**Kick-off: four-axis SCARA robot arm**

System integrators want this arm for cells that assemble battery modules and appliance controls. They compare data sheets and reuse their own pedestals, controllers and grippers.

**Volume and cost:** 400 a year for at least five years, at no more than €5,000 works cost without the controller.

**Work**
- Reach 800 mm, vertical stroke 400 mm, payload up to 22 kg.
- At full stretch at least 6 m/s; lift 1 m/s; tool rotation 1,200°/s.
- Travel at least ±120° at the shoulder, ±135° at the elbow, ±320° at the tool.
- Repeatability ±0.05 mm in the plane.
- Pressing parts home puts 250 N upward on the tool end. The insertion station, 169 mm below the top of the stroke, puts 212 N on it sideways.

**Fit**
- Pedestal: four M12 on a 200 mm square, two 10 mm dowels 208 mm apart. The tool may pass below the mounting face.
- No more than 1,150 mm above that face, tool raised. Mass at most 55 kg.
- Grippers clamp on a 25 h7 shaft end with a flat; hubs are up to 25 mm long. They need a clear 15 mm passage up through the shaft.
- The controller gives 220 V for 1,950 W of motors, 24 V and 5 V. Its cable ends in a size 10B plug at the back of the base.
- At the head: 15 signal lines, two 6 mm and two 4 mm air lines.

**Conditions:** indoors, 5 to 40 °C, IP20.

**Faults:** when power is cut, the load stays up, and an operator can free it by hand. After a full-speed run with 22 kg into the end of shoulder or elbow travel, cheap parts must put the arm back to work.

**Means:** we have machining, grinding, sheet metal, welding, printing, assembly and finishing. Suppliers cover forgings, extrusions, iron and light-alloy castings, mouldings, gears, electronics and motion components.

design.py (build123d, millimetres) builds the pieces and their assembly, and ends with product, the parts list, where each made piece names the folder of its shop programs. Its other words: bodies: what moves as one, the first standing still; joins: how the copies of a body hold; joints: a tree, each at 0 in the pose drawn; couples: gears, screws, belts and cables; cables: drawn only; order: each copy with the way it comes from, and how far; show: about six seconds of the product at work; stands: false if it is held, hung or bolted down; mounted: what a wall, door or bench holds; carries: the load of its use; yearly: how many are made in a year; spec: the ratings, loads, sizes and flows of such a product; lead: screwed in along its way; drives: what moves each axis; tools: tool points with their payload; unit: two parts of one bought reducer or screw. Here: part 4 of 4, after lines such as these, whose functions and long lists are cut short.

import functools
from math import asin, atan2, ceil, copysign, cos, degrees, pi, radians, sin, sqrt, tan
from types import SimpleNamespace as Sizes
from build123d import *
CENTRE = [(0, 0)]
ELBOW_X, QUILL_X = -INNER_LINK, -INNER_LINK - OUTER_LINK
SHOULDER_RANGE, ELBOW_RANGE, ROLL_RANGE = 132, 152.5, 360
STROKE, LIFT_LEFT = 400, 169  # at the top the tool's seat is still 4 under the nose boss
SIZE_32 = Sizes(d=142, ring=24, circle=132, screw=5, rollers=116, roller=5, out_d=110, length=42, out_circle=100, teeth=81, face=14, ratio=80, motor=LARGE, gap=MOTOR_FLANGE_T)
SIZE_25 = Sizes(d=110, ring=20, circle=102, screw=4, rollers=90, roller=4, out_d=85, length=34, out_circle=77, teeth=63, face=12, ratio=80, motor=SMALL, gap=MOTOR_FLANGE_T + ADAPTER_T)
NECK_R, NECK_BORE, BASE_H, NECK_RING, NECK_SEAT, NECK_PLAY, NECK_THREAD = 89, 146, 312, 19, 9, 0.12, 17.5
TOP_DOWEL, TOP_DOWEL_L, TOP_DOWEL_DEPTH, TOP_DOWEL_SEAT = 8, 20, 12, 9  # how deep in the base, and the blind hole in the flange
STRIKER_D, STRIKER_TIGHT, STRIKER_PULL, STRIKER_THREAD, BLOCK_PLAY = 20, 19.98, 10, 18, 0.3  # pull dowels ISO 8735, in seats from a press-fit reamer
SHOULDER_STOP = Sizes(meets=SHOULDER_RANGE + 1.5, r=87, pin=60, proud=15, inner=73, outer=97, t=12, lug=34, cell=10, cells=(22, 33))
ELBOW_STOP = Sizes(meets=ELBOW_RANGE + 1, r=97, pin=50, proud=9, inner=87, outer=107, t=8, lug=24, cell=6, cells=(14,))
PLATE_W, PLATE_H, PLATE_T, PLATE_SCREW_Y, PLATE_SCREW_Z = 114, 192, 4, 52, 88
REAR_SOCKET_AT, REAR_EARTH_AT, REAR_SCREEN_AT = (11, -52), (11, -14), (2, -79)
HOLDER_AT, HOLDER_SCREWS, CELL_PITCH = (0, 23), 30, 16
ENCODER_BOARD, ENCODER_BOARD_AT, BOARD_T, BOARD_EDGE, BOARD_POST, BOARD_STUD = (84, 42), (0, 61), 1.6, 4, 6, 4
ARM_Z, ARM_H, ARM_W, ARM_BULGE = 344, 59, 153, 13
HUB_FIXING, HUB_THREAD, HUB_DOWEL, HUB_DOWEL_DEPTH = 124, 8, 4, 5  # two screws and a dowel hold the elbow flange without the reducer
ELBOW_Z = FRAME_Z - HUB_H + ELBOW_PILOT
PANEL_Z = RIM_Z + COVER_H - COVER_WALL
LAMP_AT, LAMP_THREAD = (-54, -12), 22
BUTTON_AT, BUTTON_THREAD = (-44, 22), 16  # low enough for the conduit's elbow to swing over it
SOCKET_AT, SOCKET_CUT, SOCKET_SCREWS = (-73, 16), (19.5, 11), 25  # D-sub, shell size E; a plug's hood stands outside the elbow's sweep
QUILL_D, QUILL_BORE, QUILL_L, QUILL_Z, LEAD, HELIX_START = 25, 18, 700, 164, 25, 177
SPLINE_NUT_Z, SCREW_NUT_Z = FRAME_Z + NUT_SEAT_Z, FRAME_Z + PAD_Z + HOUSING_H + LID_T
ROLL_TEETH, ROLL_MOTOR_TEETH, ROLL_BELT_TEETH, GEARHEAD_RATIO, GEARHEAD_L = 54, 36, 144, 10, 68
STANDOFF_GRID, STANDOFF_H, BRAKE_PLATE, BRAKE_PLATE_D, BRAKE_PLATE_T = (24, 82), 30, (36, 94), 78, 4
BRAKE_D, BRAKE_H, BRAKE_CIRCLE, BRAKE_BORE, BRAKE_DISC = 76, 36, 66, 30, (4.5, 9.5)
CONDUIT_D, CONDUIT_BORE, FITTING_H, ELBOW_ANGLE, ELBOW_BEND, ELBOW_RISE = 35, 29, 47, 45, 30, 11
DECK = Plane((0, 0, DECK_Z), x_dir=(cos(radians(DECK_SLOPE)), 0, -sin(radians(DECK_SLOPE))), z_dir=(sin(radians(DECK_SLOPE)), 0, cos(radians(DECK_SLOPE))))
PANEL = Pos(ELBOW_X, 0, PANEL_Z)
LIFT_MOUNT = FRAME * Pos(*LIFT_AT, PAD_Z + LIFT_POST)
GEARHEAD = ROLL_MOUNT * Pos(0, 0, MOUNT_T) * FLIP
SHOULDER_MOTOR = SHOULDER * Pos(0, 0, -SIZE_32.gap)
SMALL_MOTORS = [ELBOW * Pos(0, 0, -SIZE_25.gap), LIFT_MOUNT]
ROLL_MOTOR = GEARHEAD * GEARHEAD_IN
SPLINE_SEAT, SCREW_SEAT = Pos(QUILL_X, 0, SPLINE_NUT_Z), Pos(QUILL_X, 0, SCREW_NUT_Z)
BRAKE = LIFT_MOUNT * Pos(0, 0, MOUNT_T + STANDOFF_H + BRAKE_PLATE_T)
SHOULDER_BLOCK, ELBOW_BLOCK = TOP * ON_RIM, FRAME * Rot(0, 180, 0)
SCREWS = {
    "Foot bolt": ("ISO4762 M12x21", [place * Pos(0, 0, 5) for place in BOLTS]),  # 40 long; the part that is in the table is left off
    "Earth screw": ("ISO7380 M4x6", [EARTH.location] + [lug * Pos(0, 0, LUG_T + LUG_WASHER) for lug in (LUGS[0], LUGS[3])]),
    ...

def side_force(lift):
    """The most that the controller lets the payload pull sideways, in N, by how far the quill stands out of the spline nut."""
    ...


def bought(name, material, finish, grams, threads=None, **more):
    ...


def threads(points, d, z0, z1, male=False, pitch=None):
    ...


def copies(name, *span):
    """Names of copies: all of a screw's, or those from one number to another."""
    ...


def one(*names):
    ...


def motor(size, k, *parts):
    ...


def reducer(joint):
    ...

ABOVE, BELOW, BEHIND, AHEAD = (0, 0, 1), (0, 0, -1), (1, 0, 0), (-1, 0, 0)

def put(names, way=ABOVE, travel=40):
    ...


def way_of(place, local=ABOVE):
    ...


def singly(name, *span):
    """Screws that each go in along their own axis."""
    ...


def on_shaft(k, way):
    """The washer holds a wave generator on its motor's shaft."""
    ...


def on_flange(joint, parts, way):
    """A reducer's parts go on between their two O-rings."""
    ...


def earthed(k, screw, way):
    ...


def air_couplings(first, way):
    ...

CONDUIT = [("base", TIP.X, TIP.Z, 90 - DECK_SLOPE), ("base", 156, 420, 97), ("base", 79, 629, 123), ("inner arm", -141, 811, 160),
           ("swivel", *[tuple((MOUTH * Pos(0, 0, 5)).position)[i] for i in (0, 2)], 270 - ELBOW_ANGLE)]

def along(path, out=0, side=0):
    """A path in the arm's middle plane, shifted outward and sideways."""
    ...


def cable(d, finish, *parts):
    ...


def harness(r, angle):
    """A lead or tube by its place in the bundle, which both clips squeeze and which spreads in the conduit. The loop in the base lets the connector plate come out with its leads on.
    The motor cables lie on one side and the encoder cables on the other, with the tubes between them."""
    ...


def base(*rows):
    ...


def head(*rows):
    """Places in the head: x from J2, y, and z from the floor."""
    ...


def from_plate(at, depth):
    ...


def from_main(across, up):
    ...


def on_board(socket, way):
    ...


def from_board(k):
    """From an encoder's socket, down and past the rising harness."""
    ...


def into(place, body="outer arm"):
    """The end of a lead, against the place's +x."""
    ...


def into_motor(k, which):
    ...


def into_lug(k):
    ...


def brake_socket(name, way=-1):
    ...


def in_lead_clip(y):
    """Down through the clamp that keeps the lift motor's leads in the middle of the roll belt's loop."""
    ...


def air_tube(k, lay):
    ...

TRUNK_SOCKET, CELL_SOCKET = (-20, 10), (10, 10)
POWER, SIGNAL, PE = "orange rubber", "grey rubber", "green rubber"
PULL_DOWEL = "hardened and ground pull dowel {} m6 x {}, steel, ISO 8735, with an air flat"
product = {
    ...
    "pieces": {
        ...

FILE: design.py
        "Board standoff": bought("male-female hexagon standoff M3 x 6 + 4, 5.5 across flats, brass", "brass", "brass", 1.4, threads(CENTRE, 3, 0, -BOARD_STUD, True) + threads(CENTRE, 3, BOARD_POST, BOARD_POST - 4.5)),
        "Brake standoff": bought("male-female hexagon standoff M4 x 30 + 8, 7 across flats, brass", "brass", "brass", 10, threads(CENTRE, 4, 0, -8, True) + threads(CENTRE, 4, STANDOFF_H, STANDOFF_H - 8)),
        "Shoulder striker": bought(PULL_DOWEL.format(STRIKER_D, SHOULDER_STOP.pin), "hardened steel", "bright steel", 135),
        "Elbow striker": bought(PULL_DOWEL.format(STRIKER_D, ELBOW_STOP.pin), "hardened steel", "bright steel", 110),
        "Shoulder dowel": bought(f"hardened and ground dowel pin {TOP_DOWEL} m6 x {TOP_DOWEL_L}, steel, ISO 8734", "hardened steel", "bright steel", 7.8),
        "Elbow dowel": {"bought": f"ISO2338 {HUB_DOWEL}x{2 * HUB_DOWEL_DEPTH}"},
        "Foot washer": {"bought": "ISO7089 M12"},
        "Spring washer": bought("spring lock washer M12, DIN 127 B, 12.2 x 21.1 x 2.5", "spring steel", "zinc steel", 4),
        "Clamp washer": {"bought": "ISO7089 M5"},
        **{name: {"bought": size} for name, (size, _) in SCREWS.items()},
        **{name: {"bought": SCREWS[name][0], "finish": "stainless steel"} for name in ("Earth screw", "Plate screw", "Connector screw", "Cap screw", "Cover screw", "Band screw", "Collar screw")},
        "Foot bolt": bought("anchor bolt M12 with a socket head, 40 long, drawn down to the table's top", "stainless steel", "stainless steel", 50),  # ISO 4762 M12 x 40 into the user's table
    },
    "bodies": {
        "base": one("Base"),
        "shoulder rotor": one("Large motor rotor", "Large key", "Shoulder wave generator", "Generator washer", "Shaft screw") + copies("Washer screw", 1, 3),
        "inner arm": one("Inner arm", "Shoulder cap", "Elbow cap", "Belly plate") + copies("End cover", 1, 2) + copies("Peg screw") + copies("Cap screw") + copies("Cap magnet", 1, 3)
        + one(*[f"{joint} {part}" for joint in ("Shoulder", "Elbow") for part in ("inner ring", "circular spline", "output O-ring")])
        + copies("Shoulder output screw") + copies("Elbow output screw") + one("Shoulder striker", "Elbow striker"),
        "outer arm": one("Arm frame", "Elbow flange", "Elbow seal", "Elbow flexspline", "Elbow outer ring", "Elbow rollers", "Elbow input O-ring", "Nose boss", "Nut housing", "Nut plate", "Brake plate", "Brake body",
                         "Gearhead case", "Lift belt", "Roll belt", "Brake board", "User panel", "Cover", "Band", "Quill ring", "Lamp", "Lamp nut", "Brake button", "Button nut", "Swivel flange", "Swivel nut",
                         "Elbow dowel", "Elbow crush block", "Motor adapter", "Adapter O-ring", "Lead clip", "Lead clip liner", "Lead clip screw")
        + motor("Small", 1) + motor("Small", 2) + motor("Roll", 1, "brake")
        + ["Roll motor plug-3", "Signal socket-2", "Harness clip-2", "Harness clip liner-2", "Head clip screw-1", "Earth lug-3", "Lug washer-3", "Lug screw-2"]
        + [copy for name in ("Small motor screw", "Elbow ring screw", "Boss screw", "Nut screw", "Housing screw", "Nut plate screw", "Post screw", "Clamp screw", "Tension screw", "Brake plate screw", "Brake screw",
                             "Elbow flange screw", "Elbow motor screw", "Elbow block screw", "Support screw", "Panel screw", "Cover screw", "Band screw") for copy in copies(name)]
        + [copy for name, *span in (("Lift post", 1, 2), ("Roll post", 1, 2), ("Motor plate", 1, 2), ("Clamp washer", 1, 8), ("Brake standoff", 1, 4), ("Nut bearing ring", 1, 2), ("Panel support", 1, 2),
                                    ("Support shim", 1, 2), ("Board standoff", 5, 8), ("Board screw", 5, 8), ("Jack post", 3, 4), ("Large air coupling", 3, 4), ("Large air collar", 3, 4),
                                    ("Small air coupling", 3, 4), ("Small air collar", 3, 4)) for copy in copies(name, *span)],
        "elbow rotor": one("Small motor rotor", "Small key", "Elbow wave generator") + ["Generator washer-2", "Shaft screw-2"] + copies("Washer screw", 4, 6),
        "spline nut": one("Spline nut", "Spline nut pulley") + copies("Spline pulley screw"),
        "quill": one("Quill", "Snap ring") + copies("Stop collar", 1, 2) + copies("Bumper", 1, 2) + copies("Collar screw"),
        "screw nut": one("Screw nut", "Screw nut pulley") + copies("Screw pulley screw"),
        "lift rotor": ["Small motor rotor-2", "Small key-2", "Lift pulley-1", "Lift pulley screw-1", "Brake disc-1"] + copies("Hub screw"),
        "roll gear": one("Gearhead output", "Roll pulley", "Bush ring", "Bush cone") + copies("Bush screw"),
        "roll rotor": ["Roll motor rotor-1", "Small key-3", "Gearhead sun-1"],
        "swivel": one("Swivel elbow"),
    },
    "joins": [["Shoulder seal-1", "Shoulder flange-1", "press"], ["Elbow seal-1", "Motor adapter-1", "press"], ["Quill ring-1", "Cover-1", "glue"],
              *[[magnet, "Inner arm-1", "glue"] for magnet in copies("Cap magnet", 1, 3)], *[["Shoulder cap-1", magnet, "magnet"] for magnet in copies("Cap magnet", 1, 3)],
              *[[striker, "Inner arm-1", "press"] for striker in one("Shoulder striker", "Elbow striker")], ["Bush cone-1", "Gearhead output-1", "clamp"], ["Bush ring-1", "Roll pulley-1", "clamp"],
              *[[dowel, "Base-1", "press"] for dowel in copies("Shoulder dowel", 1, 2)], ["Elbow dowel-1", "Arm frame-1", "press"], ["Snap ring-1", "Quill-1", "snap"],
              *[[f"Stop collar-{k}", "Quill-1", "clamp"] for k in (1, 2)], *[[f"Bumper-{k}", f"Stop collar-{k}", "glue"] for k in (1, 2)],
              *[[f"Cell-{k}", "Cell holder-1", "snap"] for k in (1, 2)]],
    # Folded far to one side on both J1 and J2, the head comes round to the conduit and the main connector.
    # The controller keeps the quill's axis out of the strip behind J1 that is 280 wide.
    "joints": [
        {"name": "shoulder", "type": "hinge", "on": "base", "moves": "inner arm", "at": [0, 0, ARM_Z], "axis": ABOVE, "range": [-SHOULDER_RANGE, SHOULDER_RANGE]},
        {"name": "elbow", "type": "hinge", "on": "inner arm", "moves": "outer arm", "at": [ELBOW_X, 0, ELBOW_Z], "axis": ABOVE, "range": [-ELBOW_RANGE, ELBOW_RANGE]},
        {"name": "roll", "type": "hinge", "on": "outer arm", "moves": "spline nut", "at": [QUILL_X, 0, SPLINE_NUT_Z], "axis": ABOVE, "range": [-ROLL_RANGE, ROLL_RANGE]},
        {"name": "lift", "type": "slide", "on": "spline nut", "moves": "quill", "at": [QUILL_X, 0, SPLINE_NUT_Z], "axis": ABOVE, "range": [LIFT_LEFT - STROKE, LIFT_LEFT]},
        {"name": "shoulder rotor", "type": "hinge", "on": "base", "moves": "shoulder rotor", "at": SHOULDER_MOTOR.position, "axis": ABOVE},
        *[{"name": name, "type": "hinge", "on": "outer arm", "moves": name, "at": place.position, "axis": ABOVE}
          for name, place in (("elbow rotor", SMALL_MOTORS[0]), ("screw nut", SCREW_SEAT), ("lift rotor", LIFT_MOUNT), ("roll gear", GEARHEAD), ("roll rotor", ROLL_MOTOR))],
        {"name": "swivel", "type": "hinge", "on": "outer arm", "moves": "swivel", "at": PANEL.position, "axis": ABOVE, "range": [-ELBOW_RANGE, ELBOW_RANGE]},
    ],
    "couples": [
        {"follows": "shoulder rotor", "drive": "shoulder", "ratio": SIZE_32.ratio + 1, "between": ["Shoulder wave generator-1", "Shoulder circular spline-1"], "unit": True},
        {"follows": "elbow rotor", "drive": "elbow", "ratio": -SIZE_25.ratio - 1, "between": ["Elbow wave generator-1", "Elbow circular spline-1"], "unit": True},
        {"follows": "screw nut", "drive": "lift", "ratio": -360 / LEAD, "between": ["Screw nut-1", "Quill-1"], "unit": True},  # it also turns with the roll, one to one
        {"follows": "lift rotor", "drive": "screw nut", "between": ["Lift pulley-1", "Screw nut pulley-1"], "belt": "Lift belt-1"},
        {"follows": "roll gear", "drive": "roll", "between": ["Roll pulley-1", "Spline nut pulley-1"], "belt": "Roll belt-1"},
        {"follows": "roll rotor", "drive": "roll gear", "ratio": GEARHEAD_RATIO, "between": ["Gearhead sun-1", "Gearhead output-1"], "unit": True},
        {"follows": "swivel", "drive": "elbow", "ratio": -1, "cable": True},  # nothing pulls it: it turns freely, and the conduit's stiffness keeps it roughly toward the base
    ],
    # With 22 kg, J1 at full speed asks up to 172 N m of J2, and J2 asks 257 of J1; the controller lowers the accelerations as the payload grows.
    # It also holds the force at the quill to QUILL_FORCE, and its level part to side_force(): all 500 N at the top of the stroke, 212 as drawn, 107 at the bottom.
    # In any pose that tilts the reducers' bearings by 573 and 252 N m at most, of 580 and 258 allowed, and bends the quill by 53 MPa.
    "drives": [
        {"joint": "shoulder", "by": ["Large motor stator-1", "Large motor rotor-1"], "rated": 118, "peak": 304, "speed": 340, "brake": False},
        {"joint": "elbow", "by": ["Small motor stator-1", "Small motor rotor-1"], "rated": 77, "peak": 178, "speed": 415, "brake": False},
        {"joint": "lift", "by": ["Small motor stator-2", "Small motor rotor-2"], "rated": 420, "peak": 1200, "speed": 1180, "brake": True, "with": "roll"},
        {"joint": "roll", "by": ["Roll motor stator-1", "Roll motor rotor-1"], "rated": 11.5, "peak": 30, "speed": 1400, "brake": True},
    ],
    "tools": [{"on": "Quill-1", "at": [QUILL_X, 0, QUILL_Z], "payload_kg": 22}],
    # Supplies, all from the controller, which fuses them, through the main connector; its stop button cuts the four drives on two channels and drops both brakes.
    #   A drive that is cut shorts its motor's windings: that brakes J1 and J2, and lets the quill sink only slowly while the button frees its brakes.
    #   Motors, 220 V three-phase: J1 4.3 A (13 A peak, on two contacts a phase); J2, J3 and J4 2.4 A (9 A peak). One screened 4 x 0.75 mm2 cable each, to the motor's power plug.
    #   Earth: a 1.5 mm2 wire from the main connector to each of the connector plate, the base and the arm frame, on a screw of its own; the motor cables earth the motors.
    #   Encoders, 5 V 0.6 A: a screened trunk to the encoder board (fuse 1.1 A), and from there one screened three-pair cable to each encoder plug.
    #   Screens: each encoder cable's runs from the encoder's frame ground to the last pin of its header, and the trunk's from there to the main connector; the board's FRAME net
    #     joins the five, and its plated holes and brass standoffs bond them to the connector plate. The motor cables' end on the motors' frames, and in a short braid to a lug on that plate.
    #   Back-up, 3.6 V 0.2 mA: two lithium cells, each through its own resistor and diode on the encoder board, feed all four encoders.
    #   Brakes and lamp, 24 V 1 A: one cable to the brake board (fuse 1.5 A). The controller's brake output or the button frees the brakes of J3 and J4; its servo-on output lights the lamp.
    #   User lines: 15 cores and four air tubes from the connector plate to the panel.
    "cables": [
        cable(CONDUIT_D, "black plastic", along(CONDUIT)),  # corrugated, and drawn smooth
        cable(6, POWER, from_main(-8, -20), base(((70, -56, 84), AHEAD), ((10, -64, 116), ABOVE), ((54, -56, 148), BEHIND), ((82, -26, 180), (0, 0.5, 1))), into_motor(0, 0)),
        cable(5, SIGNAL, from_board(0), base(((36, 52, 108), AHEAD), ((12, 56, 130), ABOVE), ((48, 52, 152), BEHIND), ((78, 24, 166), (0, -1, 0.4))), into_motor(0, 1)),
        cable(6, SIGNAL, from_main(8, 22), base(((134, -10, 126), (0, 0.5, 1)), ((141, 18, 169), (0, 0.25, 1))), on_board(TRUNK_SOCKET, BEHIND)),
        cable(3, "red rubber", from_plate((-27, HOLDER_AT[1]), PLATE_T + 14), base(((146, -24, 156), ABOVE), ((149, -14, 178), ABOVE)), on_board(CELL_SOCKET, BEHIND)),
        cable(3, PE, from_main(10, 0), base(((143, -1, 80), (0, 1, 0)), ((157, 11, 78), BEHIND)), into_lug(0)),
        cable(3, "tin", from_main(-8, -26), base(((146, -16, 60), (0, 1, 0.3)), ((157, 1, 67), (1, 0.1, 0))), into_lug(3)),
        cable(3, PE, from_main(-2, -26), base(((20, -48, 62), AHEAD), ((-24, -58, 44), BELOW), ((12, -66, 26), BEHIND)), into_lug(1)),
        cable(3, PE, from_main(8, -16), harness(3.4, 293), head(((-44, -28, 545), BELOW), ((-56, -20, 442), BELOW)), into_lug(2)),
        cable(6, POWER, from_main(-8, -8), harness(7.4, 222), head(((57, 4, 554), BELOW), ((61, 2, 507), BELOW)), into_motor(1, 0)),
        cable(5, SIGNAL, from_board(1), harness(7.9, 133), head(((60, -3, 536), BELOW)), into_motor(1, 1)),
        cable(6, POWER, from_main(-8, 4), harness(7.4, 318), head(((-40, -34, 578), (-1, -0.2, -0.5)), ((-110, -47, 570), AHEAD), ((-180, -14, 562), (-1, 0.5, -0.2))),
              in_lead_clip(-2.4), head(((-190, -2, 484), BELOW)), into_motor(2, 0)),
        cable(5, SIGNAL, from_board(2), harness(7.9, 96), head(((-42, -36, 586), (-1, -0.2, -0.4)), ((-110, -46, 580), AHEAD), ((-180, -7, 570), (-1, 0.5, -0.2))),
              in_lead_clip(2.9), head(((-188, 6, 462), BELOW)), into_motor(2, 1)),
        cable(6, POWER, from_main(-8, 16), harness(7.4, 270), head(((-28, -30, 569), (-1, -0.3, 0)), ((-59, -43, 593), ABOVE)), into_motor(3, 0)),
        cable(5, SIGNAL, from_board(3), harness(7.9, 60), head(((-24, -27, 594), (-1, -0.3, 0)), ((-46, -35, 616), (-0.2, -0.2, 1)), ((-59, -43, 643), ABOVE)), into_motor(3, 1)),
        cable(4, "black rubber", from_main(8, 8), harness(2.4, 222), brake_socket("supply", 1)),
        cable(5, SIGNAL, from_plate(REAR_SOCKET_AT, 9), base(((108, 22, 76), AHEAD)), harness(3.2, 116),
              head(((-16, -6, 606), (-1, 1, 0)), ((-46, 18, 640), (-0.3, 0, 1)), ((*SOCKET_AT, PANEL_Z - 9), ABOVE))),
        cable(3, "black rubber", brake_socket("button"), head(((-30, 20, 630), (-0.3, 0.1, 1)), ((*BUTTON_AT, PANEL_Z - 22), ABOVE))),
        cable(3, "black rubber", brake_socket("lamp"), head(((-30, 0, 630), (-0.4, -0.2, 1)), ((*LAMP_AT, PANEL_Z - 22), ABOVE))),
        cable(3, "red rubber", brake_socket("lift"), head(((-20, 12, 563), AHEAD), ((-105, 47, 575), (-1, 0, 0.1))), into(BRAKE * Pos(BRAKE_D / 2, 0, BRAKE_H - 10))),
        cable(3, "red rubber", brake_socket("roll"), head(((-40, -8, 580), (-0.5, -0.5, 1)), ((-64, -38, 628), ABOVE)), into_motor(3, 2)),
        *[air_tube(k, lay) for k, lay in enumerate(((7.4, 175), (3.7, 11), (8.4, 28), (8.4, 354)))],
    ],
    "order": [
        {"group": "shoulder drive", "steps": [
            put(one("Shoulder flange")), put(one("Shoulder seal"), BELOW), put(motor("Large", 1, "rotor"), BELOW, 60), put(copies("Large motor screw"), BELOW, 140), put(one("Large key"), BEHIND, 10),
            *on_flange("Shoulder", reducer("Shoulder") + one("Shoulder wave generator"), ABOVE), *on_shaft(1, ABOVE)]},
        {"group": "elbow motor", "steps": [
            put(one("Motor adapter")), put(one("Elbow seal")), put(one("Adapter O-ring"), BELOW, 15), put(motor("Small", 1, "rotor"), ABOVE, 60), put(["Small key-1"], BEHIND, 10)]},
        {"group": "connector plate", "steps": [
            put(one("Connector plate")), put(one("Main connector", "Main insert") + copies("Main lever", 1, 2), BEHIND), put(copies("Connector screw"), BEHIND),
            put(one("Signal socket"), BEHIND), put(copies("Jack post", 1, 2), BEHIND), *air_couplings(1, BEHIND), *earthed(1, "Earth screw-2", AHEAD), *earthed(4, "Earth screw-3", AHEAD),
            put(copies("Board standoff", 1, 4), AHEAD), put(one("Encoder board"), AHEAD), put(copies("Board screw", 1, 4), AHEAD),
            put(one("Cell holder"), AHEAD), put(copies("Holder screw"), AHEAD), put(copies("Cell", 1, 2), AHEAD)]},
        {"group": "inner arm", "steps": [
            put(one("Inner arm")), put(["End cover-1"], BEHIND, 60), put(["End cover-2"], AHEAD, 60), put(copies("Peg screw"), BELOW), put(one("Shoulder striker"), BELOW, 60),
            put(copies("Cap magnet", 1, 3)), put(one("Elbow striker"), ABOVE, 60), put(one("Belly plate"), BELOW), put(copies("Cap screw", 5, 8), BELOW)]},
        {"group": "nut plate", "steps": [
            put(one("Nut plate")), put(["Nut bearing ring-2", "Screw nut-1"]), put(copies("Nut screw", 7, 12)), put(one("Screw nut pulley"), BELOW), put(copies("Screw pulley screw"), BELOW)]},
        {"group": "quill", "steps": [put(one("Quill")), {**put(["@nut plate"], ABOVE, 335), "lead": LEAD, "at": [QUILL_X, 0, SCREW_NUT_Z]}]},  # the screw nut is wound on from its keeper sleeve
        {"group": "lift drive", "steps": [
            put(["Motor plate-1"]), put(motor("Small", 2, "rotor"), BELOW), put(copies("Small motor screw", 1, 4), BELOW, 110), put(["Small key-2"], BEHIND, 10), put(one("Lift pulley")),
            put(one("Lift pulley screw")), *singly("Hub screw"), put(copies("Brake standoff", 1, 4)), put(copies("Tension screw", 1, 2), BEHIND),
            put(one("Lead clip", "Lead clip liner"), BEHIND), put(one("Lead clip screw"), BEHIND)]},
        {"group": "roll motor", "steps": [put(motor("Roll", 1, "rotor", "brake") + ["Roll motor plug-3"]), put(["Small key-3"], way_of(ROLL_MOTOR, BEHIND), 10)]},
        {"group": "roll drive", "steps": [
            put(["Motor plate-2"]), put(one("Gearhead case", "Gearhead output", "Gearhead sun")), put(copies("Small motor screw", 9, 12), ABOVE, 70),
            put(one("Roll pulley"), BELOW), put(one("Bush ring", "Bush cone"), BELOW), put(copies("Bush screw"), BELOW),
            put(["@roll motor"]), put(copies("Small motor screw", 5, 8), ABOVE, 110), put(copies("Tension screw", 3, 4), BEHIND)]},
        {"group": "panel", "steps": [
            put(one("User panel")), *air_couplings(3, ABOVE), put(one("Lamp", "Brake button")), put(one("Lamp nut", "Button nut"), BELOW), put(["Signal socket-2"]), put(copies("Jack post", 3, 4)),
            put(one("Swivel flange", "Swivel elbow")), put(one("Swivel nut"), BELOW),
            put(["Panel support-1"], BELOW), put(["Panel screw-2", "Panel screw-4"], BELOW),  # the board goes on while the other support is still off
            put(copies("Board standoff", 5, 8), (0, -1, 0), 15), put(one("Brake board"), (0, -1, 0), 15), put(copies("Board screw", 5, 8), (0, -1, 0), 15),
            put(["Panel support-2"], BELOW), put(["Panel screw-1", "Panel screw-3"], BELOW)]},
        {"group": "outer arm", "steps": [
            put(one("Arm frame")), put(one("Elbow dowel"), BELOW), put(one("Elbow flange"), BELOW), put(copies("Elbow flange screw"), BELOW),
            *on_flange("Elbow", reducer("Elbow"), BELOW), put(["@elbow motor"], ABOVE, 100), put(copies("Elbow motor screw"), ABOVE, 110),
            put(one("Elbow wave generator"), BELOW), *on_shaft(2, BELOW),  # the oval generator enters the flexspline at its toothed end, which alone gives
            put(one("Elbow crush block"), AHEAD), put(copies("Elbow block screw"), BELOW), *earthed(3, "Lug screw-2", ABOVE),
            put(["Nut bearing ring-1", "Spline nut-1"], ABOVE, 70), put(copies("Nut screw", 1, 6)), put(one("Spline nut pulley")), put(copies("Spline pulley screw")),
            put(one("Roll belt")), put(one("Nut housing"), ABOVE, 80), put(copies("Housing screw"), ABOVE, 200),
            put(copies("Lift post", 1, 2) + copies("Roll post", 1, 2), ABOVE, 60), put(copies("Post screw"), BELOW), put(["@lift drive"], ABOVE, 200), put(["@roll drive"], ABOVE, 100),
            put(one("Lift belt"), ABOVE, 60), put(["@quill"], ABOVE, 480), put(copies("Nut plate screw")),  # both belts lie slack until their plates are drawn back and clamped
            put(copies("Clamp washer", 1, 8)), put(copies("Clamp screw")), put(one("Brake plate")), put(copies("Brake plate screw")), put(one("Brake body", "Brake disc")), put(copies("Brake screw")),
            put(one("Nose boss"), BELOW, 270), put(copies("Boss screw"), BELOW), put(copies("Support shim", 1, 2)), put(["@panel"], ABOVE, 300), put(copies("Support screw"))]},
        put(one("Base")), *[put([name], ABOVE, BASE_H) for name in ("Earth lug-2", "Lug washer-2", "Lug screw-1")],
        put(copies("Shoulder dowel", 1, 2)), put(["@shoulder drive"], ABOVE, 200), put(copies("Flange screw")),
        put(one("Shoulder crush block"), way_of(SHOULDER_BLOCK, BEHIND)), *singly("Shoulder block screw"),
        put(one("Conduit fitting") + copies("Blanking plug", 1, 2), DECK.z_dir, 20), *singly("Earth screw", 1, 1), put(one("Bottom plate"), BELOW), put(copies("Bottom screw"), BELOW),
        put(copies("Foot washer", 1, 4)), put(copies("Spring washer", 1, 4)), put(copies("Foot bolt")),
        put(["@inner arm"]), put(copies("Shoulder output screw"), ABOVE, 60), put(one("Shoulder cap")),
        put(["@outer arm"], ABOVE, 250), put(copies("Elbow output screw"), BELOW), put(one("Elbow cap"), BELOW), put(copies("Cap screw", 1, 4), BELOW),
        # The harness is drawn through the conduit now. Both clamps are shut round it, the base's through the window, and the connector plate goes on last.
        *[{"put": names, "path": [[0, lift, 0], [120, 0, 0]]} for names, lift in ((["Harness clip-2", "Harness clip liner-2"], 15), (copies("Head clip screw"), 35))],
        put(["Harness clip-1", "Harness clip liner-1"], BEHIND, 90), put(copies("Base clip screw"), BEHIND, 90), put(["@connector plate"], BEHIND), put(copies("Plate screw"), BEHIND),
        {"put": one("Cover"), "path": [[0, 0, 18], [7, 0, 0], [0, 0, 392]]},  # cover and band hang on the conduit while the harness is plugged, and slide back up it for service
        put(copies("Cover screw")), put(one("Band"), ABOVE, 410), put(copies("Band screw")), put(one("Quill ring"), ABOVE, 210),
        put(["Bumper-1"], BELOW, 60), put(["Stop collar-1"], BELOW, 60), put(["Bumper-2"]), put(["Stop collar-2"]),
        put(one("Snap ring"), ABOVE, 15), *singly("Collar screw"),  # the upper collar hangs a little low while the ring is spread on, and is drawn up over it to be clamped
    ],

    "show": [
        {"move": {"shoulder": 35, "elbow": 60, "lift": 150}, "seconds": 1.2}, {"move": {"lift": -140}, "seconds": 0.7}, {"move": {"lift": 160}, "seconds": 0.7},
        {"move": {"shoulder": -40, "elbow": -75, "roll": 270}, "seconds": 1.5}, {"move": {"lift": -140}, "seconds": 0.7}, {"move": {"lift": 100}, "seconds": 0.5},
        {"move": {"shoulder": 0, "elbow": 0, "roll": 0, "lift": 0}, "seconds": 1.1}],
    "stands": False,
    "mounted": ["Base-1", *copies("Foot bolt")],
    "spec": {"grams": 43000,
             "volts": 220, "watts": 1950, "ip": 20, "loads": [{"on": "Quill-1", "newtons": force, "way": way, "at": [QUILL_X, 0, QUILL_Z]} for force, way in ((250, ABOVE), (side_force(0), BEHIND))]},
    "carries": [{"on": ["Quill-1"], "newtons": 216}],
}
